**Hand-over after the visit to the camping and sports buyer**

They want a folding director's chair with a fold-out side table on one side and a caddy of pockets on the other. It is for campers and for parents on the touchline, who walk some way from the car. 50,000 a year.

**Sitting**
- Sitter up to 136 kg (300 lb), on grass or on a wet, smooth floor. He also leans back with 250 N, and pushes himself up with 500 N on one arm.
- Seat 380 to 480 mm high; at least 470 mm clear between the arms.
- Back no higher than 930 mm, so the row behind can see. No deeper than 540 mm.

**Carrying**
- 5 kg at most, complete, carried in one hand.
- Folded, 150 mm thick at most over frame and arms; soft pockets don't count. It stays shut while carried.
- One person opens it, without tools or loose parts. 1,000 openings.

**Table**
- Room for a 220 mm plate beside a mug; no more than 320 mm beyond the chair's side.
- Within 3 degrees of level when empty. It stays up when knocked from below, and stows on the chair.
- Carries 5 kg anywhere without tipping the empty chair.

**Caddy**
- Holds a standard 66 mm drinks can and keeps it cool.
- A closed pocket for a 200 by 140 mm tablet, and small closed pockets for keys and the like. 2 kg in all.

It lives outdoors: rain, sun, wet grass.

The maker is an ordinary outdoor-furniture firm. It cuts, bends, presses, machines, welds and sews, and has regular suppliers for mouldings, castings, extrusions, timber, coatings and catalogue hardware.

# The design

## What a 136 kg sitter does to a folding frame

136 kg is 1,335 N, and I size the seat for that. The smooth floor is the worst case, because the feet then give no grip against spreading. The other cases are 250 N on the back, 500 N on an arm and 49 N at the table's edge.

## Letting the weight hold it open

| Choice | Option | Result |
|---|---|---|
| Fold | **Two U-frames crossing under the seat, sides move together** | Weight opens it; no latch |
| | Hinged spreaders between the sides | At the same seat sag they take about 2.5 kN of thrust, and their hinges need a latch |
| | Legs crossing front to back | Stays 565 mm wide when folded; no upright pair for the table |
| Tube | **Aluminium** | 8.3 m weighs 2.7 kg |
| | Steel, 25 x 0.8 | 4.0 kg; the chair reaches about 6.1 kg |
| Back | **Taut band with a pleat that opens** | Straight in use |
| | Band left 80 mm long | Sags √(3/8 × 565 × 80) = 130 mm and moves the sitter back |
| Side joints | **Cupped ends, riveted** | Keep the tube's temper |
| | Welds | Soften heat-treated tube at the joint |

Each U-frame's top bar is a seat rail. Its legs run 286 mm from rail to crossing and 324 mm on to a pivot on the far side's uprights, at 29.3 degrees. This puts the seat 436 mm high and the post centres 565 mm apart.

The crossing legs lie side by side, so one side frame stands 26.6 mm ahead of the other: a 25 mm tube and a 1.6 mm washer. The seat is therefore a parallelogram.

On a smooth floor only the seat cloth stops the spread. Its pull on each rail is 667 × (610/286) / tan 29.3° = 2,535 N. With the 667 N of weight, that makes 2,620 N over the 334 mm wide cloth. Taking the 430 mm rail as simply supported, the moment is 1,310 × (215 − 83.5) = 172 N·m. A 25 x 2 tube (770 mm³) sees 224 MPa against a yield of 240. With a 1.5 mm wall it would see 281, so the cross frames get 2 mm.

The rear legs work harder when the sitter leans back. A 270 mm tube inside each, over the crossing, raises the second moment of area from 9,630 to 14,400 mm⁴. Each seat rail has 300 mm of it too, slid in before the second bend and kept there by a dimple at each end, as 7% in hand is too little for sitting down hard: 172,000 × 12.5 / 14,400 = 149 MPa. The cross frames then stay bare, as 6061 can outdoors, because an anodising bath would lie trapped between the two tubes.

## Sides that stand up, and a back that lets them lean

Pivots alone would let the sides swing. Four flat links, 175 mm between centres, tie the uprights to the cross frames and leave the whole frame one freedom.

They also make the sides lean out on the way down. With the legs at 40 degrees, the pivots are 496 mm apart and the sides lean 6 degrees. The band's top, 699 mm above the pivots, is then 496 + 2 × 74 = 644 mm wide, 79 more than when open. A pleat 38 mm deep lets out 2 × 38 + 2π × 1.5 = 85 mm. A flap with hook and loop shuts it once the chair is open.

## A table that hangs in its own side frame

The uprights' facing sides are 405 mm apart. Stays and spacers take 13 mm at each end, which leaves a 379 mm table that hangs between post and front leg. Inside the rim's lips the clear surface is 222 by 363 mm.

Each stay has two bars, 85 and 108 mm, with a knee that stops 2 degrees past straight. Load pushes the knee harder on to its stop tab. A sprung dimple drops into a hole in the lower bar to resist knocks. The user draws two buttons outward to release it.

With 5 kg at the edge and all of it on one stay, the thrust is 49 × 256 / 95 = 132 N. A 15 x 2 mm bar, 193 mm long, buckles at about 550 N in one piece. The stay's two bars lie 3 mm out of line and meet at a sprung knee, so it carries less and must be load-tested.

## Making 50,000

| Pieces | Material | Process and what it asks |
|---|---|---|
| Posts, 25 x 1.5 | 6061-T6 | Saw, drill, anodise; cross holes on one line |
| Arms with front legs, 25 x 1.5; lower rails, 22 x 1.5 | 6061-T6 | Bend soft at 50 mm radius, cup the ends, pierce, age, anodise; 8 mm of cup past the inner rivet for the tool |
| Cross frames; inserts | 6061-T6 | Bend soft, with the rail's tube slid in between bends, dimple, drill, age; saw, drill |
| Links, hinge brackets | S355, zinc | Stamp; round ends, no bends |
| Stay bars | DC01, zinc | Stamp, form tab and dimple |
| Table rim | 6063-T6 | Extrude, bend soft round three sides, age |
| Table's inner edge bar | 5052-H32 | Stamp, bend, hem the edge that faces the sitter |
| Table panel | Faced MDF | Rout, coat |
| Feet, plugs | TPE | Mould; ribs strip off the tool |
| Buttons; buckle | ASA; acetal | Mould |
| Seat, back, covers, caddy | Coated polyester | Cut, fold, sew |
| Handles, straps | Webbing, 20 mm | Cut, sew |
| Arm pads, can liner | Foam | Cut |

Rivets, washers, spacers, zip and hook and loop are bought. Turning rivets have 0.2 mm of play in their holes and nylon washers between moving tubes.

## Putting it together

1. Sew caddy, covers and back. Rivet the side frames with their pads on, and build the table.
2. Thread the seat on both cross frames, slide in the legs' inserts and rivet the crossing.
3. Rivet on the sides, then links, then table.
4. Press the feet on and the plugs in. Pull the back over the posts and set one blind rivet in each.
5. Wrap the arm covers, close the caddy's loop round the post and add the leg strap.

## Check against the brief

| Target | Verdict |
|---|---|
| 136 kg sitter | Seat rails met at rest by beam sum: 149 MPa at 1,335 N, yield 240. Without their inner tubes it would be 224, with only 7% in hand. Sitting down hard, the seat's seams (2,620 / 334 = 7.8 N/mm) and how far the feet sink into grass are to be tested |
| 250 N on the back as well | **Missed** with less than 860 N of sitter: the chair can tip back; see below. The frame's strength is to be tested |
| 500 N on an arm | To be tested at the cupped end; the tube itself holds: 500 × 405 / 4 = 51 N·m, 82 MPa |
| Seat height | Met: 436 mm with the seat empty, 449 over the rails |
| Between arms | Met: about 525 mm |
| Height, depth | Met: 838 and 499 mm; 538 deep with the rear toes |
| Mass | Met as modelled: about 4.84 kg. The rear toes must come out of the 0.16 left, so the finished chair must be weighed |
| One-hand carry | To be tested: two webbing loops lift above the folded rails |
| Folded thickness | Met as modelled: 117 mm at the post tops, about 125 over the pads, about 140 overall, since the folded stays' buttons stand out on the table's side |
| Stays shut | To be tested: the leg strap is let out round both posts |
| No tools or loose parts | Met: strap, flap and stays work by hand and stay on the chair. Opening by one person is to be tested |
| 1,000 openings | To be tested |
| Plate and mug | Met: 222 by 363 mm |
| Table reach | Met: 244 mm beyond the post's face |
| Level | Met with the seat pressed taut, so that the posts stand upright: about half a degree of pin play |
| Stays up when knocked | To be tested |
| Stows on the chair | Met: with its knees folded, it hangs between post and front leg |
| 5 kg anywhere on the table | Not shown yet: on soles that don't give, the empty chair's 47.4 × 258 = 12.2 N·m stands against 49 × 237 = 11.6 at the table's edge. Soft soles use up that 5%, so their grade must be settled and the chair then tested |
| 66 mm can, cool | Fits, 69 mm clear; cooling to be tested |
| Tablet and small pockets | Met: bag 266 by 186 mm, zip 230; two flap pockets |
| 2 kg in the caddy | To be tested |
| Weather | To be tested, above all the panel's edges |

Three weak spots are still open:

- **Table.** The chair's 47.4 N acts about 258 mm inside the right soles' outer edge, so it balances 49 N to 47.4 × 258 / 49 = 250 mm beyond that edge, and the table ends at 237 mm. This takes both a table cut close to the plate and soles 42 mm wide. With 32 mm more table the chair would tip on the outer 22 mm, and with 28 mm feet on about the outer 1. Wider soles would meet when folded, as the feet then stand 43 mm apart. A chair under 4.6 kg would tip again. So would one whose soles give until it turns on the tubes' edges, 7 mm further in: 47.4 × 251 = 11.9 N·m against 49 × 244 = 12.0. The soles therefore need a firm grade of TPE.
- **Leaning back.** 250 N at 741 mm high needs the heaviest sitter's weight at least 250 × 741 / 1,335 = 139 mm ahead of the rear feet, and a lighter sitter's further still. Over the seat's middle, 215 mm ahead, it takes 250 × 741 / 215 = 860 N of sitter to balance that push. A slack band moves him back and leaves less margin, so I claim no stability standard. Both rear feet need stiff toes to the rear. Tips 60 mm behind the posts' axes make the depth 538 mm and lower the 860 N to 250 × 741 / 275 = 674 N. For lighter sitters the miss remains, and the 540 mm limit allows no longer toes: the back must come lower or the seat further forward, and the buyer must be asked how light a sitter pushes with the full 250 N. Their fixing has still to be worked out: on a round post they must neither turn nor bend under most of the sitter's weight, and they must clear the leg strap and the folding legs. Backward stability must then pass EN 581-2.
- **Cupped ends.** With sitter and back load together on a smooth floor, their edges may pass yield and take a slight set. The stress there must be worked out before release, and the cup given a thicker wall or a backing piece if it does pass yield. Samples must be load-tested. The arms and lower rails have the posts' 1.5 mm wall, which cuts the bending stress in a cup, a gutter in section, to 1.2/1.5 = 80% at best of what a 1.2 mm wall would see.

The model that follows has no rear toes yet. They hold up its release, because they keep a sitter from falling.

design.py (build123d, millimetres) builds the pieces and their assembly, and ends with product, the parts list, where each made piece names the folder of its shop programs. Its other words: bodies: what moves as one, the first standing still; joins: how the copies of a body hold; joints: a tree, each at 0 in the pose drawn; stops: copies that meet at the end of a range; loops: pins that close a linkage; order: each copy with the way it comes from, and how far; show: about six seconds of the product at work; set: formed after fitting; along: threaded on before the wire is fixed; slings: cloth or cord fast to two bodies; bends: pressed aside as the other moves; in_place: wound, tied or threaded where it sits; limbs: a latch, tab or flap that bends as part of its piece; carries: the load of its use; yearly: how many are made in a year; spec: the ratings, loads, sizes and flows of such a product. Part 1 of 2:

FILE: design.py
"""Folding director's chair with side table and caddy. The sitter faces +y."""
from math import acos, atan2, cos, degrees, hypot, pi, radians, sin, sqrt, tan

from build123d import *


# Tubes and rivets
TUBE = 25
RAIL_TUBE = 22
WALL, THIN_WALL, CROSS_WALL = 1.5, 1.5, 2  # posts; arms and lower rails; cross frames
BEND_R = 50
RIVET, SMALL_RIVET, TRUSS_H, HOLE_PLAY = 6, 5, 2, 0.2
END_PLAY = 0.2  # of a turning rivet, set by the depth of its clinch
HOLE, SMALL_HOLE = RIVET + HOLE_PLAY, SMALL_RIVET + HOLE_PLAY
WASHER, SMALL_WASHER = 1.6, 1  # nylon, M6 and M5
STEEL, LINK_T = 2, 2.5
CLOTH = 1  # coated 600D, doubled in the seat; one thickness for all cloth

# Side frames
HALF_WIDTH, POST_TOP = 282.5, 831
DEPTH = 430  # post to front leg
STAGGER = TUBE + WASHER  # the right side stands one tube behind the left
REAR_Y = -(DEPTH + STAGGER) / 2
FRONT_Y = REAR_Y + DEPTH
FOOT_H, FOOT_WALL, FOOT_FLOOR, FOOT_GRIP = 17, 1.7, 3, 0.5  # sole and grip
SOLE_R, SOLE_EDGE = 21, 3  # wide, to keep the chair from tipping under a loaded table; the folded feet stand 43 apart
PLUG_DOME, PLUG_SHANK, PLUG_WALL, PLUG_GRIP = 6, 11, 1.8, 0.6  # shank and grip
RING, RINGS = 0.3, (3, 7)  # ribs that grip the tube, in feet and on plugs
ARM_RIVETS, ARM_END = (608, 578), 560
ARM_Z = 697
RAIL_RIVETS, RAIL_END, RAIL_Z = (92, 110), 118, 32
DRAIN, DRAINS = 3, (-140, 140)  # let the anodising bath and rain out of a lower rail
RAIL_HALF = (DEPTH - TUBE - RAIL_TUBE) / 2
CUP_LAND, CUP_SWELL = 8, 30  # a cupped end runs on past its inner rivet, for the setting tool, then swells to the round tube

# Cross frames: lengths along a leg, from the crossing
PIVOT_Z, TO_PIVOT, TO_LINK, TO_SEAT, STUB = 137, 324, 135.5, 286, 15
SLOPE = acos(HALF_WIDTH / TO_PIVOT)
CROSS_Z = PIVOT_Z + TO_PIVOT * sin(SLOPE)
SEAT_X, SEAT_Z = TO_SEAT * cos(SLOPE), CROSS_Z + TO_SEAT * sin(SLOPE)
LINK, LINK_W = 175, 18
LINK_FOOT = (TO_LINK * cos(SLOPE), CROSS_Z + TO_LINK * sin(SLOPE))
LINK_Z = LINK_FOOT[1] + sqrt(LINK**2 - (HALF_WIDTH - LINK_FOOT[0]) ** 2)
FOLD = 113.6  # degrees until a cross frame meets its post
INSERT, INSERT_WALL, INSERT_X = 20.64, 1.8, (-120, 150)  # 13/16 inch tube in each rear leg, over the crossing
RAIL_INSERT = 300  # of the same tube in each seat rail
NIP_TOP, NIP_H, NIP_ROOT, NIP_GAP = 3, 1.5, 0.5, 2.5  # dimples under the rail, just past the ends of its tube

# Table: x from its hinge, heights from its rivet line
HINGE_Z, TABLE_IN, TABLE_OUT, TABLE_R = 526, 20, 256, 40
BRACKET_RIVETS, BRACKET_END, STAY_RIVET = (37, 73), 82, 123
RIM_LOW, RIM_TOP, RIM_WALL, RIM_LIP, RIM_FLANGE = -9.5, 15, 1.9, 1.3, 8
RIB_DEPTH, RIB_PITCH, RIBS, BEAD = 0.4, 2.5, 7, 0.7
PANEL, PANEL_PLAY = 4, 0.5
SHELF = RIM_TOP - RIM_LIP - PANEL - PANEL_PLAY
EDGE_T, EDGE_H, EDGE_EAR, EDGE_LIP = 1.2, 15, 24, 7
EDGE_HEM = 5  # on the lower edge, which faces the sitter when the table hangs
STAY_SPACER, SPACER_D = 3, 12  # the stays pass the links
RIM_SPACER = 5  # the knee passes the rim
STAY_STACK = 2 * STEEL + SMALL_WASHER + RIM_SPACER
TABLE_W = DEPTH - TUBE - 2 * (STAY_SPACER + STAY_STACK)

# Stays: the knee locks inward, past straight, and folds outward
BAR_W, UPPER, LOWER, PAST_STRAIGHT = 15, 108, 85, radians(2)
TAB_X, TAB_W, TAB_L, TAB_R, NOSE = 22, 11, 13, 1, 30
STOP_Y = round(BAR_W / 2 + (TAB_X + TAB_W / 2) * tan(PAST_STRAIGHT), 1)
BUTTON_D, BUTTON_H, BUTTON_WALL, BUTTON_Z = 15, 7, 1.5, 9.5
PEG, PEG_HOLE, PEG_HEAD, PEG_HEAD_H = 3.3, 3.5, 5.5, 1.5  # heat-staked behind the tab
DETENT_AT, DETENT = 21, 4  # a hole in the lower bar
DIMPLE_TOP, DIMPLE_H = 3, SMALL_WASHER + 0.25  # on the upper bar's nose, it drops 0.25 into that hole
DIMPLE_AT = (DETENT_AT * cos(PAST_STRAIGHT), DETENT_AT * sin(PAST_STRAIGHT))
WAVE_WASHER, WAVE_ROOM = 0.5, 0.85  # DIN 137, 1 high when free and drawn flat: it springs the detent and brakes the knee
SHOULDER, KNEE_WASHER = 2 * STEEL + SMALL_WASHER + WAVE_ROOM, 0.8  # the knee rivet is clinched on an M4 washer against its shoulder
STAY = sqrt(UPPER**2 + LOWER**2 + 2 * UPPER * LOWER * cos(PAST_STRAIGHT))
STAY_Z = HINGE_Z - sqrt(STAY**2 - STAY_RIVET**2)
LOWER_SLOPE = acos(STAY_RIVET / STAY) + acos((STAY**2 + LOWER**2 - UPPER**2) / (2 * STAY * LOWER))
KNEE = (HALF_WIDTH + LOWER * cos(LOWER_SLOPE), STAY_Z + LOWER * sin(LOWER_SLOPE))
UPPER_SLOPE = LOWER_SLOPE - PAST_STRAIGHT
STOW = 173.9  # degrees at the knee until the upper bar meets the lower rivet

# Cloth
SEAM_GAP, FOLD_R, LAP, SLEEVE_SEAM = 0.1, 1.5, 10, 36
LAYER = CLOTH + SEAM_GAP
SHARP_K = 0.38  # the neutral layer of a sharp fold, in thicknesses from its inside
SLEEVE_R = (TUBE + CLOTH) / 2 + SEAM_GAP
TAPE_T = 3  # hook and loop, mated
SEAT_DEPTH, SEAT_LAP, SEAT_HEM = DEPTH - 2 * BEND_R + 4, 25, 20
BACK_TOP, BACK_H, BACK_SPAN = POST_TOP + PLUG_DOME - FOLD_R + CLOTH / 2, 190, hypot(2 * HALF_WIDTH, STAGGER)
PLEAT, PLEAT_T = 38, 4 * FOLD_R  # under the flap; it lets out 85, and the post tops spread 80 as the frame folds
BACK_FLAP_W, BACK_FLAP_H, BACK_FLAP_Y, BACK_FLAP_HEM, FLAP_OPEN = 48, 157, -2.5, 6, 80
BACK_TAPE = (38, 144)  # shuts the pleat; bears about 500 N along the band
LID_EAR = [(42, FOLD_R), (50, 12), (48, 24), (36, 28)]  # of the tab that shuts a sleeve's top
NOTCH_H, NOTCH_ANGLE = 16, 32  # clears the arm
BACK_RIVET_Z, BLIND_RIVET, BLIND_HOLE = 661, 3.2, 3.3  # one in each sleeve
PAD_L, PAD_T, PAD_BORE, PAD_Y = 290, 6, 24, 22
PAD_R = PAD_BORE / 2 + PAD_T
COVER_SLANT, COVER_R, COVER_TAPE = 22, PAD_R + 0.2, (25, PAD_L - LAP)  # drawn tight, it squeezes the foam
WEBBING = 20
HANDLE_SPAN, HANDLE_DROP, HANDLE_WRAP = 120, 75, 200  # tacked on an arm's inner side; lifted, a loop rises 120

# Caddy: x down from the arm, y to the rear, z outward
CADDY_W, CADDY_H, CADDY_Y, CADDY_LEAN = 290, 441, 5, 3
CADDY_FACE, CADDY_LAP = 2, 30
ALLOWANCE, CLIP = 8, 1  # of a gusset or base, turned in and clipped at its corners
BAG_TOP, BAG_H, BAG_W, BAG_D, BAG_R, BAG_TOP_R = 245, 186, 266, 59, 52, 4
ZIP_AT, ZIP_L, ZIP_SLOT = 26, 230, 12
POCKET_TOP, POCKET_H, POCKET_W, POCKET_D, POCKET_R, POCKET_YS = 123, 96, 72, 47, 20, (96, 10)
FLAP_RISE, FLAP_DROP, FLAP_R = 14, 28, 18
TAPE_AT, POCKET_TAPE, LOOP_TAPE = 22, (12, 40), (25, WEBBING)
BOTTLE_TOP, BOTTLE_H, BOTTLE_R, BOTTLE_D, BOTTLE_Y = 120, 120, 38, 78, -92
LINER_T = 3  # insulates the bottle
LOOP_Z = 294

# Leg strap: x along it from the post, y to the front
STRAP_Z, STRAP_TILT, STRAP_L, STRAP_LOOP, STRAP_HEM = 69, 32, 108, 23, 15
STRAP_FRONT = 47.5  # where the loop lies on the rail's bend
BUCKLE_AT, BUCKLE_BAR, BUCKLE_SLOT, BUCKLE_T, BUCKLE_W = 53, 3.5, 5.5, 3, 30
BUCKLE_PITCH, BAR_WRAP = BUCKLE_BAR + BUCKLE_SLOT, 2.5
BUCKLE_Y, STRAP_LAP = BAR_WRAP - SLEEVE_R, (BUCKLE_AT - BUCKLE_PITCH - 12, LAYER - SLEEVE_R)


def belt(*wheels):
    """The way of a strip round wheels (x, z, radius; + turns up, 0 is an end), as steps (straight, angle, radius)."""
    runs = []
    for (x0, z0, r0), (x1, z1, r1) in zip(wheels, wheels[1:]):
        run = sqrt((x1 - x0) ** 2 + (z1 - z0) ** 2 - (r1 - r0) ** 2)
        runs.append((run, degrees(atan2(z1 - z0, x1 - x0) - atan2(r1 - r0, run))))
    turns = [(b[1] - a[1]) % (360 if w[2] > 0 else -360) for a, b, w in zip(runs, runs[1:], wheels[1:])]
    return [(run, turn, abs(w[2])) for (run, _), turn, w in zip(runs, turns + [0], wheels[1:])]


def sleeve(seam, radius, lap, side=-1):
    """From a seam round a tube and back; the lap ends below (side -1) or above (1) its panel."""
    ease, mid = 10, side * LAYER / 2
    return belt((0, 0, 0), (1, -side * ease, -side * ease), (1 + seam, mid, side * radius),
                (1, side * (LAYER + ease), -side * ease), (1 - lap, side * LAYER, 0))


def hem(width, side=1):
    return [(0, side * 180, FOLD_R), (width, 0, 0)]


def flange(x, y, heading, width, steps, t=CLOTH):
    """A folded strip that leaves a sheet's middle plane at x, y."""
    with BuildPart(mode=Mode.PRIVATE) as strip:
        with BuildLine() as way:
            at, along = Vector(), Vector(1, 0)
            for run, turn, radius in steps:
                if run:
                    at = Line(at, at + along * run) @ 1
                if turn:
                    arc = JernArc(at, along, radius, turn)
                    at, along = arc @ 1, arc % 1
        with BuildSketch(Plane.YZ):
            Rectangle(width, t)
        sweep(path=Plane.XZ * way.wire())
    return Location((x, y, 0), heading) * strip.part


def tube_section(d, wall):
    with BuildSketch(mode=Mode.PRIVATE) as ring:
        Circle(d / 2)
        Circle(d / 2 - wall, mode=Mode.SUBTRACT)
    return ring.sketch


def tube(d, wall, way):
    with BuildPart(mode=Mode.PRIVATE) as part:
        with BuildSketch(Plane(way @ 0, z_dir=way % 0)):
            add(tube_section(d, wall))
        sweep(path=way)
    return part.part


def cross_holes(holes, y, reach=2 * TUBE):
    """Drills for holes (x, z, d) along y."""
    return [Location((x, y, z), (90, 0, 0)) * Cylinder(d / 2, reach, mode=Mode.PRIVATE) for x, z, d in holes]


ARM_HOLES = [(0, z, HOLE) for z in ARM_RIVETS]
RAIL_HOLES = [(0, z, HOLE) for z in RAIL_RIVETS]
LEG_HOLES = RAIL_HOLES + [(0, z, HOLE) for z in (PIVOT_Z, LINK_Z)]
TABLE_HOLES = [(0, z, HOLE) for z in (STAY_Z, HINGE_Z)]
CROSS_HOLES = [(x, 0, HOLE) for x in (-TO_PIVOT, 0, TO_LINK)]
INSERT_HOLES = CROSS_HOLES[1:]
RIM_HOLES = [(x, 0, SMALL_HOLE) for x in (*BRACKET_RIVETS, STAY_RIVET)]


def post(holes, side):
    with BuildPart() as part:
        with BuildSketch(Plane.XY.offset(FOOT_FLOOR)):
            add(tube_section(TUBE, WALL))
        extrude(amount=POST_TOP - FOOT_FLOOR)
        add(cross_holes(LEG_HOLES + ARM_HOLES + holes, 0), mode=Mode.SUBTRACT)
        with Locations(Location((side * TUBE / 2, 0, BACK_RIVET_Z), (0, side * 90, 0))):
            Hole(BLIND_HOLE / 2, 2 * WALL)
    return part.part


def make_left_post():
    return post([], -1)


def make_right_post():
    return post(TABLE_HOLES, 1)


def polar(radius, angle):
    return Vector(radius, 0).rotate(Axis.Z, angle)


def four_arcs(plane, points):
    return Face(plane * Wire([Edge.make_three_point_arc(points[i], points[i + 1], points[(i + 2) % 8]) for i in (0, 2, 4, 6)]))


def cupped_end(d, way, root):
    """The start of a tube's way, pressed shut as far as the height root and cupped round the upright, which is the z axis.
    Gives this end, and the share of the way that it takes."""
    r, tip = TUBE / 2 + THIN_WALL, (way @ 0).Z
    share = (abs(root - tip) + CUP_SWELL) / way.length
    mouth = Plane(way @ share, (1, 0, 0), way % share * (root - tip))
    half = degrees((pi * (d - THIN_WALL) / 2 - THIN_WALL) / (2 * r))
    left, right = 90 + half, 90 - half

    def sections(t, radius):
        cup = [(r + t, right), (r + t, 90), (r + t, left), (r, left + degrees(t / r)), (r - t, left), (r - t, 90), (r - t, right), (r, right - degrees(t / r))]
        return [four_arcs(Plane.XY.offset(root), [polar(*p) for p in cup]),
                four_arcs(mouth, [polar(radius, a) for a in (10, 90, 170, 180, 190, 270, 350, 0)])]

    with BuildPart(mode=Mode.PRIVATE) as end:
        outer = sections(THIN_WALL, d / 2)
        loft(outer, ruled=True)
        loft(sections(0.05, d / 2 - THIN_WALL), ruled=True, mode=Mode.SUBTRACT)
        extrude(outer[0], tip - root, dir=(0, 0, 1))
    return end.part, share


def side_way(*corners):
    """Through corners (y, z) of a side frame, whose origin is on the floor under the rear post."""
    with BuildLine(Plane.YZ, mode=Mode.PRIVATE) as way:
        FilletPolyline(*corners, radius=BEND_R)
    return way.wire()


ARM_WAY = side_way((TUBE, ARM_END), (TUBE, ARM_Z), (DEPTH, ARM_Z), (DEPTH, FOOT_FLOOR))
RAIL_WAY = side_way(*[(DEPTH / 2 + s * RAIL_HALF, z) for s, z in ((-1, RAIL_END), (-1, RAIL_Z), (1, RAIL_Z), (1, RAIL_END))])


def leg_drills(holes):
    return cross_holes(LEG_HOLES + holes, DEPTH)


def arm(holes):
    """Arm and front leg."""
    end, share = cupped_end(TUBE, ARM_WAY, ARM_RIVETS[0] + CUP_LAND)
    with BuildPart() as part:
        add([end, tube(TUBE, THIN_WALL, ARM_WAY.trim(share, 1))])
        add(cross_holes(ARM_HOLES, TUBE) + leg_drills(holes), mode=Mode.SUBTRACT)
    return part.part


def make_left_arm():
    return arm([])


def make_right_arm():
    return arm(TABLE_HOLES)


def drain_drills():
    return [Pos(0, DEPTH / 2 + y, RAIL_Z - RAIL_TUBE / 2) * Cylinder(DRAIN / 2, 4 * THIN_WALL, mode=Mode.PRIVATE) for y in DRAINS]


def make_lower_rail():
    end, share = cupped_end(RAIL_TUBE, RAIL_WAY, RAIL_RIVETS[0] - CUP_LAND)
    with BuildPart() as part:
        add([end, tube(RAIL_TUBE, THIN_WALL, RAIL_WAY.trim(share, 1 - share)), Location((0, DEPTH, 0), 180) * end])
        add(cross_holes(RAIL_HOLES, DEPTH / 2, DEPTH) + drain_drills(), mode=Mode.SUBTRACT)
    return part.part


def make_cross_frame():
    """The legs lie along x, about the axis of the crossing."""
    end, y = -TO_PIVOT - STUB, DEPTH / 2
    with BuildPart() as part:
        with BuildLine() as way:
            FilletPolyline((end, -y), (TO_SEAT, -y), (TO_SEAT, y), (end, y), radius=BEND_R)
        with BuildSketch(Plane((end, -y, 0), z_dir=(1, 0, 0))):
            add(tube_section(TUBE, CROSS_WALL))
        sweep(path=way.wire())
        add(cross_holes(CROSS_HOLES, 0, 2 * DEPTH), mode=Mode.SUBTRACT)
        for z, mode in ((CROSS_WALL - TUBE / 2, Mode.ADD), (-TUBE / 2, Mode.SUBTRACT)):
            with Locations(*[(TO_SEAT, s * (RAIL_INSERT / 2 + NIP_GAP), z + NIP_H / 2 - NIP_ROOT) for s in (-1, 1)]):
                Cone(NIP_TOP / 2 + NIP_H, NIP_TOP / 2, NIP_H, mode=mode)
    return part.part


def make_rail_insert():
    """Slid into a seat rail before the cross frame's second bend."""
    with BuildPart() as part:
        extrude(tube_section(INSERT, INSERT_WALL), RAIL_INSERT / 2, both=True)
    return part.part


def make_cross_insert():
    with BuildPart() as part:
        with BuildSketch(Plane.YZ.offset(INSERT_X[0])):
            add(tube_section(INSERT, INSERT_WALL))
        extrude(amount=INSERT_X[1] - INSERT_X[0])
        add(cross_holes(INSERT_HOLES, 0), mode=Mode.SUBTRACT)
    return part.part


def flat_bar(length, width, holes, t=STEEL):
    """A round-ended bar from x = 0 to length, with holes (x, d)."""
    with BuildPart() as part:
        with BuildSketch():
            with Locations((length / 2, 0)):
                SlotCenterToCenter(length, width)
            for x, d in holes:
                with Locations((x, 0)):
                    Circle(d / 2, mode=Mode.SUBTRACT)
        extrude(amount=t / 2, both=True)
    return part.part


def make_link():
    return flat_bar(LINK, LINK_W, [(0, HOLE), (LINK, HOLE)], LINK_T)


def make_bracket():
    return flat_bar(BRACKET_END - BAR_W / 2, BAR_W, [(0, HOLE), *[(x, SMALL_HOLE) for x in BRACKET_RIVETS]])


def make_lower_stay():
    """The knee is the origin."""
    return flat_bar(LOWER, BAR_W, [(0, SMALL_HOLE), (DETENT_AT, DETENT), (LOWER, HOLE)])


def upper_stay_face():
    with BuildSketch(mode=Mode.PRIVATE) as face:
        with Locations(((NOSE - UPPER - BAR_W / 2) / 2, 0)):
            Rectangle(NOSE + UPPER + BAR_W / 2, BAR_W)
        fillet(face.vertices().group_by(Axis.X)[-1], 1)
        fillet(face.vertices().group_by(Axis.X)[0], BAR_W / 2 - 0.1)
        with Locations((0, 0), (-UPPER, 0)):
            Circle(SMALL_HOLE / 2, mode=Mode.SUBTRACT)
    return face.sketch


STOP_TAB = (TAB_X, BAR_W / 2, 90, TAB_W, [(STOP_Y - TAB_R - BAR_W / 2, 90, TAB_R + STEEL / 2), (TAB_L, 0, 0)])


def make_rear_upper_stay():
    """The knee is the origin; the lower bar lies on +z, against the stop tab."""
    with BuildPart() as part:
        extrude(upper_stay_face(), STEEL / 2, both=True)
        add(flange(*STOP_TAB, STEEL))
        for z, mode in ((STEEL / 2, Mode.ADD), (-STEEL / 2, Mode.SUBTRACT)):
            with Locations((*DIMPLE_AT, z + DIMPLE_H / 2)):
                Cone(DIMPLE_TOP / 2 + DIMPLE_H, DIMPLE_TOP / 2, DIMPLE_H, mode=mode)
        with Locations(Location((TAB_X, STOP_Y + STEEL, BUTTON_Z), (-90, 0, 0))):
            Hole(PEG_HOLE / 2, 2 * STEEL)
    return part.part


def make_front_upper_stay():
    return mirror(make_rear_upper_stay(), Plane.XZ)


def rim_section():
    """x inward from the ribs' crests, y up from the rivet line."""
    with BuildSketch(mode=Mode.PRIVATE) as section:
        for x0, x1, y0, y1 in ((0, RIM_WALL, RIM_LOW, RIM_TOP), (-BEAD, RIM_FLANGE, RIM_TOP - RIM_LIP, RIM_TOP),
                               (-BEAD, RIM_WALL, SHELF + 2, RIM_TOP), (0, RIM_FLANGE - 1, SHELF - RIM_LIP, SHELF),
                               (-BEAD, RIM_FLANGE / 2, RIM_LOW, RIM_LOW + RIM_LIP)):
            with Locations((x0, y0)):
                Rectangle(x1 - x0, y1 - y0, align=Align.MIN)
        with Locations((0, RIB_PITCH / 2)), GridLocations(0, RIB_PITCH, 1, RIBS):
            Polygon((RIB_DEPTH, 0), (0, 0.6), (0, -0.6), align=None, mode=Mode.SUBTRACT)
    return section.sketch


def make_table_rim():
    y = TABLE_W / 2
    with BuildPart() as part:
        with BuildLine() as way:
            FilletPolyline((TABLE_IN, -y), (TABLE_OUT, -y), (TABLE_OUT, y), (TABLE_IN, y), radius=TABLE_R)
        with BuildSketch(Plane.YZ.shift_origin((0, -y, 0)).offset(TABLE_IN)):
            add(rim_section())
        sweep(path=way.wire())
        add(cross_holes(RIM_HOLES, 0, DEPTH), mode=Mode.SUBTRACT)
    return part.part


PANEL_X = (TABLE_IN + 5 * EDGE_T, TABLE_OUT - RIM_WALL - PANEL_PLAY)
PANEL_W, PANEL_R = TABLE_W - 2 * (RIM_WALL + PANEL_PLAY), TABLE_R - RIM_WALL - PANEL_PLAY

def make_table_panel():
    with BuildPart() as part:
        with BuildSketch() as plan:
            with Locations((sum(PANEL_X) / 2, 0)):
                Rectangle(PANEL_X[1] - PANEL_X[0], PANEL_W)
            fillet(plan.vertices().group_by(Axis.X)[-1], PANEL_R)
        extrude(amount=PANEL)
    return part.part


EDGE_HALF, EDGE_LIP_W = TABLE_W / 2 - RIM_WALL - 2 * EDGE_T, TABLE_W - 2 * RIM_FLANGE - 1
EDGE_TOP, EDGE_R = RIM_TOP - 2 * EDGE_T, 1.5 * EDGE_T
EDGE_SHELF = [(0, 180, EDGE_R), (EDGE_TOP - SHELF - EDGE_T, -90, EDGE_R), (EDGE_LIP, 0, 0)]
EDGE_FLANGES = [*[(s * EDGE_HALF, 0, 90 - 90 * s, EDGE_H, [(0, 90, EDGE_R), (EDGE_EAR, 0, 0)]) for s in (1, -1)],
                (0, EDGE_TOP, 90, EDGE_LIP_W, EDGE_SHELF), (0, -EDGE_H / 2, -90, EDGE_LIP_W, [(0, 180, EDGE_R), (EDGE_HEM, 0, 0)])]
EDGE_HOLE = BRACKET_RIVETS[0] - TABLE_IN - EDGE_T / 2


def edge_bar_face():
    with BuildSketch(mode=Mode.PRIVATE) as face:
        Rectangle(2 * EDGE_HALF, EDGE_H)
        Rectangle(EDGE_LIP_W, EDGE_TOP, align=(Align.CENTER, Align.MIN))
    return face.sketch


def make_edge_bar():
    # Closes the rim's open side, ties its ends and carries the panel's inner edge
    with BuildPart() as part:
        extrude(edge_bar_face(), EDGE_T / 2, both=True)
        add([flange(*f, EDGE_T) for f in EDGE_FLANGES])
        with Locations(Location((0, 0, EDGE_HOLE), (0, 90, 0))):
            Hole(SMALL_HOLE / 2, TABLE_W)
    return part.part


def rings(radius, way, down):
    """Ribs on a plug (way 1) or in a foot (-1), steep on the side that holds."""
    return [(radius + way * out, down * (z + dz)) for z in RINGS for out, dz in ((0, 0), (RING, 0.5), (0, 2))]

def make_foot():
    """The sole is on top, the rim on z = 0."""
    bore = (TUBE - FOOT_GRIP) / 2
    with BuildPart() as part:
        with BuildSketch(Plane.XZ) as half:
            Polygon((bore, 1.5), (bore + FOOT_GRIP, 0), (bore + FOOT_WALL, 0), (SOLE_R, FOOT_H - SOLE_EDGE), (SOLE_R - 0.1, FOOT_H), (0, FOOT_H),
                    (0, FOOT_H - FOOT_FLOOR), (bore, FOOT_H - FOOT_FLOOR), *rings(bore, -1, 1)[::-1], align=None)
            fillet(half.vertices().group_by(Axis.Y)[-1].sort_by(Axis.X)[-1], 1)
        revolve(axis=Axis.Z)
    return part.part


def domed_plug(wall):
    shank, edge = TUBE / 2 - wall + PLUG_GRIP / 2, TUBE / 2
    bore = shank - PLUG_WALL
    with BuildPart() as part:
        with BuildSketch(Plane.XZ):
            with BuildLine():
                Polyline((edge, 1), (edge, 0), (shank, 0), *rings(shank, 1, -1), (shank - 0.7, -PLUG_SHANK),
                         (bore, -PLUG_SHANK), (bore - 0.2, 1.3))
                TangentArc((0, PLUG_DOME), (edge, 1), tangent=(1, 0))
                TangentArc((0, PLUG_DOME - PLUG_WALL), (bore - 0.2, 1.3), tangent=(1, 0))
                Line((0, PLUG_DOME), (0, PLUG_DOME - PLUG_WALL))
            make_face()
        revolve(axis=Axis.Z)
    return part.part


def make_plug():
    return domed_plug(CROSS_WALL)


def make_post_plug():
    return domed_plug(WALL)


def button_blank(peg_length=STEEL + PEG_HEAD_H * (PEG_HEAD / PEG) ** 2):
    r, roof = BUTTON_D / 2, BUTTON_H - BUTTON_WALL
    with BuildPart() as part:
        with BuildSketch(Plane.XZ) as half:
            Polygon((0, -peg_length), (PEG / 2, -peg_length), (PEG / 2, 0), (PEG / 2 + 0.05, roof),
                    (r - BUTTON_WALL - 0.1, roof), (r - BUTTON_WALL, 0), (r, 0), (r - 0.15, BUTTON_H), (0, BUTTON_H), align=None)
            fillet(half.vertices().group_by(Axis.Y)[-2], 0.5)
            fillet(half.vertices().group_by(Axis.Y)[-1].sort_by(Axis.X)[-1], 1.5)
        revolve(axis=Axis.Z)
    return part.part


def make_button():
    with BuildPart() as part:
        add(button_blank(STEEL))
        with Locations((0, 0, -STEEL - PEG_HEAD_H / 2)):
            Cylinder(PEG_HEAD / 2, PEG_HEAD_H)
    return part.part


def make_buckle():
    with BuildPart() as part:
        with BuildSketch():
            RectangleRounded(2 * BUCKLE_PITCH + BUCKLE_BAR, BUCKLE_W, 3)
            with GridLocations(BUCKLE_PITCH, 0, 2, 1):
                RectangleRounded(BUCKLE_SLOT, WEBBING + 2, 1, mode=Mode.SUBTRACT)
        extrude(amount=BUCKLE_T / 2, both=True)
        fillet(part.edges().filter_by(Plane.XY), 0.8)
    return part.part


# Cloth pieces: a flat panel about z = 0, and the strips (x, y, heading, width, steps) that are folded from its edges
def cloth(panel, strips, t=CLOTH):
    with BuildPart() as part:
        with BuildSketch():
            Polygon(*panel, align=None)
        extrude(amount=t / 2, both=True)
        add([flange(*strip, t) for strip in strips])
    return part.part


def oblong(x0, x1, width):
    return [(x0, -width / 2), (x1, -width / 2), (x1, width / 2), (x0, width / 2)]


def seat_pattern():
    x, y, shift = SEAT_X - SLEEVE_SEAM - 1, SEAT_DEPTH / 2, STAGGER / 2
    skew = degrees(atan2(shift, x))
    return ([(-x, shift - y), (x, -shift - y), (x, y - shift), (-x, y + shift)],
            [*[(s * x, -s * shift, 90 - 90 * s, SEAT_DEPTH, sleeve(SLEEVE_SEAM, SLEEVE_R, SEAT_LAP)) for s in (1, -1)],
             *[(0, s * y, 90 * s - skew, 2 * (x - SEAT_LAP), hem(SEAT_HEM, -1)) for s in (1, -1)]])


def make_seat():
    """A parallelogram, since the rails are staggered; hemmed at front and rear, from lap to lap."""
    # The hems end at the sleeves, since a hem can't be folded again across
    return cloth(*seat_pattern())


# Back: y is up, z to the rear
POST_X = sqrt(BACK_SPAN**2 - PLEAT_T**2) / 2
SEAM_X = POST_X - SLEEVE_SEAM - 1
BACK_SLEEVE = sleeve(SLEEVE_SEAM, SLEEVE_R, LAP, 1)
FLAP_STEP, FLAP_BEND = PLEAT_T + TAPE_T - LAYER, 2  # the flap climbs from the sleeve's lap over the pleat
FLAP_RAMP = (FLAP_STEP - FLAP_BEND) / sin(radians(60))
FLAP_X = SEAM_X + 1 - LAP - FLAP_RAMP / 2 - 2 * FLAP_BEND * sin(radians(60))
PLEAT_X = FLAP_X - FOLD_R
BACK_PLEAT = [(0, -180, FOLD_R), (PLEAT, 180, FOLD_R), (PLEAT + SEAM_X - PLEAT_X, 0, 0)]
BACK = (oblong(-SEAM_X, PLEAT_X, BACK_H),
        [(-SEAM_X, 0, 180, BACK_H, BACK_SLEEVE), (PLEAT_X, 0, 0, BACK_H, BACK_PLEAT + BACK_SLEEVE),
         *[((PLEAT_X - 1 - SEAM_X + LAP) / 2, s * BACK_H / 2, 90 * s, PLEAT_X - 1 + SEAM_X - LAP, hem(LAP)) for s in (1, -1)]])
LID_ROOT = BACK_SLEEVE[1][0] - 2
POSTS = [(-POST_X, LAYER / 2), (POST_X, LAYER / 2 - PLEAT_T)]
BACK_RIVET_Y = BACK_RIVET_Z - BACK_TOP + BACK_H / 2
BACK_RIVETS = [Location((x, BACK_RIVET_Y, z), (0, turn, 0)) * Pos(0, 0, SLEEVE_R + CLOTH / 2) for (x, z), turn in zip(POSTS, (-90, 90))]


def lid_pattern():
    """x along a sleeve's straight front run, y across its top; the allowance is sewn down on the rear run."""
    _, turn, ease = BACK_SLEEVE[0]
    start = polar(LAYER + 2 * ease * (1 - cos(radians(turn))), 90 - turn) + polar(LAYER - FOLD_R, 90 - 2 * turn)
    near, middle, far = (tuple(start + polar(run, -2 * turn))[:2] for run in (4, LID_ROOT - LAP, LID_ROOT + 2))
    return [(1, FOLD_R), *LID_EAR, far, near], [(*middle, 90 - 2 * turn, 2 * LAP, [(0, 90, FOLD_R), (ALLOWANCE, 0, 0)])]


def sleeve_lid():
    """The tab that folds over a post from the sleeve's straight front run."""
    (lead, slant, ease), top = BACK_SLEEVE[0], BACK_H / 2
    with BuildPart(mode=Mode.PRIVATE) as lid:
        add(flange(1 + LID_ROOT / 2, top, 90, LID_ROOT, [(0, 90, FOLD_R)]))
        add(Plane.XZ.offset(-top - FOLD_R) * cloth(*lid_pattern()))
    return Location((SEAM_X + lead, 0, -ease), (0, -slant, 0)) * Pos(0, 0, ease) * lid.part


def make_back():
    """Taut between the posts while the flap holds its pleat shut; the pleat opens for folding."""
    low = -BACK_H / 2  # the hems end at the sleeve and the pleat, since a hem can't be folded again across
    with BuildPart() as part:
        add(cloth(*BACK))
        add([Pos(0, 0, -PLEAT_T) * sleeve_lid(), sleeve_lid().mirror(Plane.YZ)])
        with BuildSketch(Plane.XZ.offset(-low)):
            with Locations(*POSTS):
                Polygon((0, 0), (-TUBE * tan(radians(NOTCH_ANGLE)), -TUBE), (TUBE * tan(radians(NOTCH_ANGLE)), -TUBE), align=None)
        extrude(amount=-NOTCH_H, mode=Mode.SUBTRACT)
        with Locations(*BACK_RIVETS):
            Hole(BLIND_HOLE / 2, 3)
    return part.part


BACK_FLAP = (oblong(-BACK_FLAP_W, 0, BACK_FLAP_H),
             [(0, 0, 0, BACK_FLAP_H, [(0, -60, FLAP_BEND), (FLAP_RAMP, 60, FLAP_BEND), (LAP, 0, 0)]),
              (-BACK_FLAP_W, 0, 180, BACK_FLAP_H - 2 * BACK_FLAP_HEM - 2, hem(BACK_FLAP_HEM, -1)),
              *[(-BACK_FLAP_W / 2, s * BACK_FLAP_H / 2, 90 * s, BACK_FLAP_W - 2, hem(BACK_FLAP_HEM, -1)) for s in (1, -1)]])


def make_back_flap():
    """Sewn into the right sleeve's seam; its hook and loop carries the band's pull past the pleat."""
    return cloth(*BACK_FLAP)


def make_arm_pad():
    with BuildPart() as part:
        extrude(tube_section(2 * PAD_R, PAD_T), PAD_L / 2, both=True)
    return part.part


# Arm cover: x along its outer straight run to the tip under the arm; the ends overlap on the inner run, so their tape is in shear
COVER_TIP = 180 - 2 * COVER_SLANT
COVER_RUN = (COVER_R - FOLD_R) / tan(radians(COVER_SLANT)) - (TAPE_T + CLOTH) / sin(radians(COVER_TIP))
COVER = (oblong(0, COVER_RUN, PAD_L), [(0, 0, 180, PAD_L, [(0, COVER_TIP - 360, COVER_R), (COVER_RUN + 2, 0, 0)]),
                                       (COVER_RUN, 0, 0, PAD_L, [(0, -COVER_TIP, FOLD_R), (COVER_TAPE[0], 0, 0)])])


def make_arm_cover():
    return cloth(*COVER)


MITRE = pi * (FOLD_R - CLOTH / 2 + SHARP_K * CLOTH)  # webbing that a fold takes up
HANDLE_R, HANDLE_GRIP = COVER_R + CLOTH, HANDLE_SPAN / 2 - MITRE / sqrt(2)


def make_handle():
    """Webbing, folded at both ends of the grip; its legs (+y) lie over the arm, and are box-stitched for their last 30."""
    w, crease = WEBBING / 2, Plane((HANDLE_GRIP, 0, -FOLD_R), (0, 0, 1), (1, 1, 0))
    with BuildPart() as part:
        with BuildSketch():
            Polygon((0, -w), (HANDLE_GRIP - w, -w), (HANDLE_GRIP + w, w), (0, w), align=None)
        extrude(amount=CLOTH / 2, both=True)
        with BuildSketch(Plane.XY.offset(-2 * FOLD_R)), Locations((HANDLE_SPAN / 2, 0)):
            Polygon((-w, MITRE / sqrt(2) - w), (w, MITRE / sqrt(2) + w), (w, HANDLE_DROP), (-w, HANDLE_DROP), align=None)
        extrude(amount=CLOTH / 2, both=True)
        with BuildSketch(Plane(crease.origin, crease.x_dir, -crease.y_dir)), Locations((FOLD_R, 0)):
            Rectangle(CLOTH, WEBBING * sqrt(2))
        sweep(path=crease * Edge.make_helix(2 * MITRE, MITRE, FOLD_R), is_frenet=True)
        add(Pos(0, 0, -2 * FOLD_R) * flange(HANDLE_SPAN / 2, HANDLE_DROP, 90, WEBBING, [(0, -HANDLE_WRAP, HANDLE_R)]))
        mirror(about=Plane.YZ)
    return part.part


# The panel's top is sewn on the cover's outer run
CADDY_TOP = ((COVER_R + CLOTH - (CADDY_FACE - CLOTH / 2) * cos(radians(COVER_SLANT))) / sin(radians(COVER_SLANT))
             + FOLD_R * tan(radians(COVER_SLANT / 2)))
CADDY_PANEL = (oblong(CADDY_TOP, CADDY_H, CADDY_W), [(CADDY_TOP, 0, 180, CADDY_W, [(0, COVER_SLANT, FOLD_R), (CADDY_LAP, 0, 0)]),
                                                     (CADDY_H, 0, 0, CADDY_W, hem(ALLOWANCE))])


def make_caddy_panel():
    return cloth(*CADDY_PANEL)


def pouch_side(length, depth, radius):
    """Steps from a pouch's face round to the panel behind it, and a seam allowance turned in."""
    return [(length - radius, -90, radius), (depth - CLOTH - radius - FOLD_R, -90, FOLD_R), (LAP, 0, 0)]


BAG_FRONT = (oblong(0, BAG_H - BAG_R - BAG_TOP_R, BAG_W), [(0, 0, 180, BAG_W, pouch_side(BAG_TOP_R, BAG_D, BAG_TOP_R)),
                                                    (BAG_H - BAG_R - BAG_TOP_R, 0, 0, BAG_W, pouch_side(BAG_R, BAG_D, BAG_R))])


def make_bag_front():
    with BuildPart() as part:
        add(cloth(*BAG_FRONT))
        with Locations((ZIP_AT, 0)):
            Box(ZIP_SLOT, ZIP_L, 2 * CLOTH, mode=Mode.SUBTRACT)
    return part.part


INSET, BACK_EDGE = CLOTH + FOLD_R, CLOTH / 2 + FOLD_R  # of an allowance's fold, from the wall and from the panel that it is sewn to


def allowance(a, b, clear=CLIP):
    """Turned up from the edge a to b of an outline that runs anticlockwise."""
    (x0, y0), (x1, y1) = a, b
    return (x0 + x1) / 2, (y0 + y1) / 2, degrees(atan2(x0 - x1, y1 - y0)), hypot(x1 - x0, y1 - y0) - 2 * clear, [(0, 90, FOLD_R), (ALLOWANCE, 0, 0)]


def sewn_in(corners, shut=True):
    """A pouch's end, with an allowance on each edge that is long enough; the first, on the panel, clears the pouch's own."""
    edges = list(zip(corners[1:], corners[2:] + corners[:shut]))
    return corners, [allowance(*corners[:2], LAP + CLIP), *[allowance(a, b) for a, b in edges if (Vector(b) - Vector(a)).length > LAP]]


def facets(centre, radius, angle, count):
    return [tuple(Vector(centre) + polar(radius - INSET, angle * k / count))[:2] for k in range(count + 1)]


def gusset(height, depth, radius, count, shut):
    """x down a pouch, y out from the panel; a bag is shut at the top, a pocket is open."""
    face, top = depth - CLOTH / 2, shut * (INSET + CLIP)
    return sewn_in([(top, BACK_EDGE), (height - INSET, BACK_EDGE), *facets((height - radius, face - radius), radius, 90, count), (top, face - INSET)], shut)


BAG_GUSSET, POCKET_GUSSET = gusset(BAG_H, BAG_D, BAG_R, 3, True), gusset(POCKET_H, POCKET_D, POCKET_R, 2, False)


def make_bag_gusset():
    return cloth(*BAG_GUSSET)


def make_bag_fore_gusset():
    return mirror(make_bag_gusset(), Plane.XY)


POCKET_FRONT = (oblong(0, POCKET_H - POCKET_R, POCKET_W), [(POCKET_H - POCKET_R, 0, 0, POCKET_W, pouch_side(POCKET_R, POCKET_D, POCKET_R))])
FLAP = (oblong(-FLAP_DROP, 0, POCKET_W), [(0, 0, 0, POCKET_W, pouch_side(FLAP_R, POCKET_D + TAPE_T + CLOTH, FLAP_R))])


def make_pocket_front():
    return cloth(*POCKET_FRONT)


def make_pocket_gusset():
    return cloth(*POCKET_GUSSET)


def make_pocket_fore_gusset():
    return mirror(make_pocket_gusset(), Plane.XY)


def make_pocket_flap():
    return cloth(*FLAP)


def bottle_wall(radius, depth, height, lap):
    """From the middle of its outer face round both sides to the panel."""
    r = radius - 2
    steps = [(0, -90, r), (depth - r - FOLD_R, -90, FOLD_R), (lap, 0, 0)] if lap else [(0, -90, r), (depth - r, 0, 0)]
    return oblong(-2, 2, height), [(2 * s, 0, 90 - 90 * s, height, steps) for s in (1, -1)]


BOTTLE_HOLDER = bottle_wall(BOTTLE_R, BOTTLE_D - CLOTH, BOTTLE_H, LAP)
BOTTLE_LINER = bottle_wall(BOTTLE_R - (CLOTH + LINER_T) / 2, BOTTLE_D - 3 * CLOTH - LINER_T / 2, BOTTLE_H - 2 * LAP, 0)
BOTTLE_BASE = sewn_in([(INSET - BOTTLE_R, BACK_EDGE), (BOTTLE_R - INSET, BACK_EDGE), *facets((0, BOTTLE_D - CLOTH / 2 - BOTTLE_R), BOTTLE_R, 180, 5)])


def make_bottle_holder():
    return cloth(*BOTTLE_HOLDER)


def make_bottle_liner():
    return cloth(*BOTTLE_LINER, LINER_T)


def make_bottle_base():
    return cloth(*BOTTLE_BASE)


LOOP_X = (ARM_Z - LOOP_Z) / cos(radians(CADDY_LEAN))
LOOP_REACH = CADDY_Y - CADDY_W / 2 - REAR_Y - STAGGER
LOOP_GAP = TAPE_T + CLOTH
LOOP_POST = (ARM_Z - LOOP_Z) * tan(radians(CADDY_LEAN)) - CADDY_FACE + 1.5 * CLOTH + LOOP_GAP
CADDY_LOOP = (oblong(-LOOP_TAPE[0], 0, WEBBING), [(0, 0, 0, WEBBING, belt(
    (0, 0, 0), (6, 10, 10), (LOOP_REACH, LOOP_POST, SLEEVE_R + 0.5), (2, LOOP_GAP + 10, -10), (-LOOP_TAPE[0], LOOP_GAP, 0)))])


def make_caddy_loop():
    """Sewn to the panel at one end; the other goes round the post and back on to hook and loop."""
    return cloth(*CADDY_LOOP)


def strap_pattern():
    """Sewn round the buckle's first bar, looped round post and rail, woven through both slots; the origin is on the lap."""
    bars, corner = [BUCKLE_AT + k * BUCKLE_PITCH for k in (-1, 0, 1)], 10
    rear, front = corner - SLEEVE_R, STRAP_FRONT - corner
    x0, z0 = STRAP_LAP
    wheels = [(x0, z0, 0), (x0 + 1, z0 + 5, 5), (bars[0], BUCKLE_Y, -BAR_WRAP), (corner - STRAP_LOOP, rear, -corner),
              (corner - STRAP_LOOP, front, -corner), (STRAP_LOOP - corner - 4, front, -corner),
              (bars[0] - 6, BUCKLE_Y + BAR_WRAP + LAYER + 5, 5), (bars[0], BUCKLE_Y, -BAR_WRAP - LAYER),
              (bars[1], BUCKLE_Y, BAR_WRAP), (bars[2], BUCKLE_Y, -BAR_WRAP), (STRAP_L, BUCKLE_Y + BAR_WRAP, 0)]
    return oblong(-LAP, 0, WEBBING), [(0, 0, 0, WEBBING, belt(*wheels) + hem(STRAP_HEM))]


def make_leg_strap():
    return cloth(*strap_pattern())


def make_rivet(d, grip, shoulder=0):
    """A semi-tubular truss-head rivet as set: the head bears on z = 0, the rolled tail on z = -grip; past a shoulder it is 1 thinner."""
    head, r = d / 2 + 3, (d - bool(shoulder)) / 2
    tail, step = r + 1.5, [(d / 2, -shoulder), (r, -shoulder)] if shoulder else []
    with BuildPart() as part:
        with BuildSketch(Plane.XZ):
            with BuildLine():
                TangentArc((0, TRUSS_H), (head, 0.5), tangent=(1, 0))
                Polyline((head, 0.5), (head, 0), (d / 2, 0), *step, (r, -grip), (tail, -grip), (tail, -grip - 1))
                ThreePointArc((tail, -grip - 1), (tail - 1, -grip - 2), (tail - 2, -grip - 1))
                Polyline((tail - 2, -grip - 1), (r - 1, 1 - grip), (0, 2 - grip), (0, TRUSS_H))
            make_face()
        revolve(axis=Axis.Z)
    return part.part


def make_ring(bore, d, length):
    """A bought washer or spacer."""
    with BuildPart() as part:
        extrude(tube_section(d, (d - bore) / 2), length)
    return part.part


def make_back_rivet():
    """A large-flange blind rivet as set; its bulb bears inside the post."""
    r, flange_r, bulb, grip = BLIND_RIVET / 2, 4.75, 2.3, LAYER + WALL + 0.25
    with BuildPart() as part:
        with BuildSketch(Plane.XZ):
            Polygon((0, 1.3), (r, 1.3), (flange_r, 0.3), (flange_r, 0), (r, 0), (r, -grip), (bulb, -grip),
                    (bulb, -grip - 1.5), (r, -grip - 3), (0, -grip - 3), align=None)
        revolve(axis=Axis.Z)
    return part.part


def make_zip():
    with BuildPart() as part:
        Box(22, ZIP_L + 14, 0.6, align=(Align.CENTER, Align.CENTER, Align.MAX))
        Box(6, ZIP_L - 2, 2, align=(Align.CENTER, Align.CENTER, Align.MIN))
        with Locations((0, ZIP_L / 2 - 14, 2)):
            Box(10, 16, 2, align=(Align.CENTER, Align.CENTER, Align.MIN))
            with Locations((0, 0, 1)):
                Box(26, 7, 1, align=(Align.MIN, Align.CENTER, Align.MIN))
    return part.part


def make_hook_and_loop(length, width):
    with BuildPart() as part:
        Box(length, width, TAPE_T, align=(Align.CENTER, Align.CENTER, Align.MIN))
    return part.part


def at(point, y, side, toward=None):
    """A place on an axis along y, with z to that side (-1 rear, 1 front) and x toward another point (x, z)."""
    x_dir = (toward[0] - point[0], 0, toward[1] - point[1]) if toward else (1, 0, 0)
    return Plane((point[0], y, point[1]), x_dir, (0, side, 0)).location


def outside(point, side, inward=0):
    """On the outer face of the right side's rear (-1) or front (1) upright, or so far inside it."""
    return at(point, (FRONT_Y if side > 0 else REAR_Y) + side * (TUBE / 2 - inward), side)


def layer(side, inward):
    return outside(HINGE, side, inward).position.Y


def stay_layer(side, inward):
    return layer(side, TUBE + STAY_SPACER + inward)


ENDS = (-1, 1)
SIDES = (Location(), Rotation(0, 0, 180))  # the frame repeats after half a turn
LEFT, RIGHT = Location((-HALF_WIDTH, REAR_Y + STAGGER, 0)), Location((HALF_WIDTH, REAR_Y, 0))

PIVOT, CROSSING, LINK_HEAD = (HALF_WIDTH, PIVOT_Z), (0, CROSS_Z), (HALF_WIDTH, LINK_Z)
HINGE, STAY_FOOT, STAY_HEAD = (HALF_WIDTH, HINGE_Z), (HALF_WIDTH, STAY_Z), (HALF_WIDTH + STAY_RIVET, HINGE_Z)
UPPERS = {e: at(KNEE, stay_layer(e, 1.5 * STEEL + SMALL_WASHER), e, STAY_HEAD) * Rotation(0, 0, 180) for e in ENDS}
GRIPS = {
    "Frame rivet": (RIVET, TUBE + 2 * THIN_WALL),
    "Pivot rivet": (RIVET, 2 * TUBE + WASHER + END_PLAY),
    "Link rivet": (RIVET, TUBE + WASHER + LINK_T + END_PLAY),
    "Hinge rivet": (RIVET, TUBE + STAY_SPACER + STAY_STACK + END_PLAY),
    "Stay rivet": (RIVET, TUBE + STAY_SPACER + STEEL + END_PLAY),
    "Knee rivet": (SMALL_RIVET, SHOULDER + KNEE_WASHER, SHOULDER),
    "Rim rivet": (SMALL_RIVET, STEEL + RIM_SPACER + RIM_WALL + END_PLAY),
    "Bracket rivet": (SMALL_RIVET, STEEL + RIM_WALL),
    "Edge rivet": (SMALL_RIVET, STEEL + RIM_WALL + EDGE_T),
}
SPACERS = {"Stay spacer": (6.4, STAY_SPACER), "Rim spacer": (5.3, RIM_SPACER), "Hinge spacer": (6.4, STAY_SPACER + STAY_STACK - STEEL)}
TAPES = {"Hook and loop": POCKET_TAPE, "Back tape": BACK_TAPE, "Cover tape": COVER_TAPE, "Loop tape": LOOP_TAPE}

BACK_PLACE = (Location((0, -DEPTH / 2, BACK_TOP - BACK_H / 2), -degrees(atan2(STAGGER, 2 * HALF_WIDTH) + atan2(PLEAT_T, 2 * POST_X)))
              * Rotation(90, 0, 0) * Pos(0, 0, (PLEAT_T - LAYER) / 2))
FLAP_PLACE = BACK_PLACE * Pos(FLAP_X, BACK_FLAP_Y, TAPE_T + CLOTH)

if __name__ == "__main__":
    rivets = {name: make_rivet(*size) for name, size in GRIPS.items()}
    spacers = {name: make_ring(bore, SPACER_D, length) for name, (bore, length) in SPACERS.items()}
    washer, small_washer, wave_washer = make_ring(6.4, 12, WASHER), make_ring(5.3, 10, SMALL_WASHER), make_ring(5.3, 10, WAVE_WASHER)
    rail, cross_frame, link, foot, plug = make_lower_rail(), make_cross_frame(), make_link(), make_foot(), make_plug()
    insert, rail_insert, post_plug, back_rivet, knee_washer = make_cross_insert(), make_rail_insert(), make_post_plug(), make_back_rivet(), make_ring(4.3, 9, KNEE_WASHER)
    bracket, lower_stay, button = make_bracket(), make_lower_stay(), make_button()
    pad, cover, handle = make_arm_pad(), make_arm_cover(), make_handle()
    pocket, pocket_gusset, pocket_fore_gusset, flap = make_pocket_front(), make_pocket_gusset(), make_pocket_fore_gusset(), make_pocket_flap()
    tapes = {name: make_hook_and_loop(*size) for name, size in TAPES.items()}

    crosses = [s * Location((0, -STAGGER / 2, CROSS_Z), (0, -degrees(SLOPE), 0)) for s in SIDES]
    legs = [s * Location((0, y, 0), turn) for s in (RIGHT, LEFT) for y, turn in ((0, 0), (DEPTH, 180))]  # y points into the side frame
    heads = Location((0, -TUBE / 2, 0), (90, 0, 0))
    pivots = [(point, REAR_Y - TUBE / 2, -1) for point in (CROSSING, PIVOT, (-HALF_WIDTH, PIVOT_Z))]
    table = Location((HALF_WIDTH, REAR_Y + DEPTH / 2, HINGE_Z))
    arms = [Plane((s * HALF_WIDTH, y, ARM_Z), (0, 0, -1), (s, 0, 0)).location * Rotation(0, lean, 0)  # x down, z outward
            for s, y, lean in ((-1, PAD_Y, CADDY_LEAN), (1, PAD_Y - STAGGER, 0))]
    covers = [a * Rotation(0, COVER_SLANT, 0) * Pos(0, 0, COVER_R) for a in arms]
    closure = Location((COVER_RUN, 0, -FOLD_R), (0, COVER_TIP, 0)) * Pos(COVER_TAPE[0] / 2, 0, FOLD_R + CLOTH / 2)
    caddy = arms[0] * Pos(0, PAD_Y - CADDY_Y, CADDY_FACE)
    pockets = [caddy * Pos(POCKET_TOP, y) for y in POCKET_YS]
    bottle = caddy * Pos(BOTTLE_TOP, BOTTLE_Y)
    loop = caddy * Location((LOOP_X, CADDY_W / 2, -1.5 * CLOTH - LOOP_GAP), 90)
    strap = at((HALF_WIDTH, STRAP_Z), REAR_Y, 1) * Rotation(0, 0, STRAP_TILT)

    assembly = Compound(children=[
        RIGHT * make_right_post(),  # Right post-1
        LEFT * make_left_post(),  # Left post-1
        RIGHT * make_right_arm(),  # Right arm-1
        LEFT * make_left_arm(),  # Left arm-1
        *[s * rail for s in (RIGHT, LEFT)],  # Lower rail
        *[c * cross_frame for c in crosses],  # Cross frame
        *[c * Pos(0, e * DEPTH / 2) * insert for c, e in zip(crosses, ENDS)],  # Cross insert
        *[c * Location((TO_SEAT, 0, 0), (90, 0, 0)) * rail_insert for c in crosses],  # Rail insert
        *[s * at(LINK_HEAD, layer(e, TUBE + WASHER + LINK_T / 2), e, LINK_FOOT) * link for s in SIDES for e in ENDS],  # Link
        *[leg * Pos(0, 0, z) * heads * rivets["Frame rivet"] for leg in legs for z in RAIL_RIVETS],  # Frame rivet
        *[leg * Pos(0, 0, z) * heads * rivets["Frame rivet"] for leg in legs[::2] for z in ARM_RIVETS],  # Frame rivet
        *[s * at(*p) * rivets["Pivot rivet"] for s in SIDES for p in pivots],  # Pivot rivet
        *[s * outside(p, e) * rivets["Link rivet"] for s in SIDES for e in ENDS for p in (LINK_HEAD, LINK_FOOT)],  # Link rivet
        *[s * at(*p) * Pos(0, 0, -TUBE - WASHER) * washer for s in SIDES for p in pivots],  # Washer
        *[s * outside(p, e, TUBE + WASHER) * washer for s in SIDES for e in ENDS for p in (LINK_HEAD, LINK_FOOT)],  # Washer
        *[leg * Location((0, 0, FOOT_H), (180, 0, 0)) * foot for leg in legs],  # Foot
        *[leg * Pos(0, 0, POST_TOP) * post_plug for leg in legs[::2]],  # Post plug
        *[c * Location((-TO_PIVOT - STUB, e * DEPTH / 2, 0), (0, -90, 0)) * plug for c in crosses for e in ENDS],  # Plug
        table * make_table_rim(),  # Table rim-1
        table * Pos(0, 0, SHELF) * make_table_panel(),  # Table panel-1
        table * Plane.YZ.offset(TABLE_IN + EDGE_T / 2).location * make_edge_bar(),  # Edge bar-1
        *[at(HINGE, stay_layer(e, STAY_STACK - STEEL / 2), e) * bracket for e in ENDS],  # Bracket
        *[at(KNEE, stay_layer(e, STEEL / 2), -e, STAY_FOOT) * lower_stay for e in ENDS],  # Lower stay
        UPPERS[-1] * make_rear_upper_stay(),  # Rear upper stay-1
        UPPERS[1] * make_front_upper_stay(),  # Front upper stay-1
        *[UPPERS[e] * Location((TAB_X, -e * (STOP_Y + STEEL), BUTTON_Z), (90 * e, 0, 0)) * button for e in ENDS],  # Button
        *[at((HALF_WIDTH + BRACKET_RIVETS[0], HINGE_Z), stay_layer(e, STAY_STACK - STEEL), e) * rivets["Edge rivet"] for e in ENDS],  # Edge rivet
        *[at((HALF_WIDTH + BRACKET_RIVETS[1], HINGE_Z), stay_layer(e, STAY_STACK - STEEL), e) * rivets["Bracket rivet"] for e in ENDS],  # Bracket rivet
        *[at(STAY_HEAD, stay_layer(e, STEEL + SMALL_WASHER), e) * rivets["Rim rivet"] for e in ENDS],  # Rim rivet
        *[at(KNEE, stay_layer(e, 0), e) * rivets["Knee rivet"] for e in ENDS],  # Knee rivet
        *[at(KNEE, stay_layer(e, STEEL + SMALL_WASHER), e) * small_washer for e in ENDS],  # Small washer
        *[at(KNEE, stay_layer(e, 2 * STEEL + SMALL_WASHER), -e) * wave_washer for e in ENDS],  # Wave washer
        *[at(KNEE, stay_layer(e, SHOULDER), -e) * knee_washer for e in ENDS],  # Knee washer
        *[at(STAY_HEAD, stay_layer(e, STAY_STACK), e) * spacers["Rim spacer"] for e in ENDS],  # Rim spacer
        *[outside(HINGE, e) * rivets["Hinge rivet"] for e in ENDS],  # Hinge rivet
        *[outside(STAY_FOOT, e) * rivets["Stay rivet"] for e in ENDS],  # Stay rivet
        *[at(HINGE, layer(e, TUBE), -e) * spacers["Hinge spacer"] for e in ENDS],  # Hinge spacer
        *[at(STAY_FOOT, layer(e, TUBE), -e) * spacers["Stay spacer"] for e in ENDS],  # Stay spacer
        Pos(0, 0, SEAT_Z + LAYER / 2) * make_seat(),  # Seat-1
        BACK_PLACE * make_back(),  # Back-1
        FLAP_PLACE * make_back_flap(),  # Back flap-1
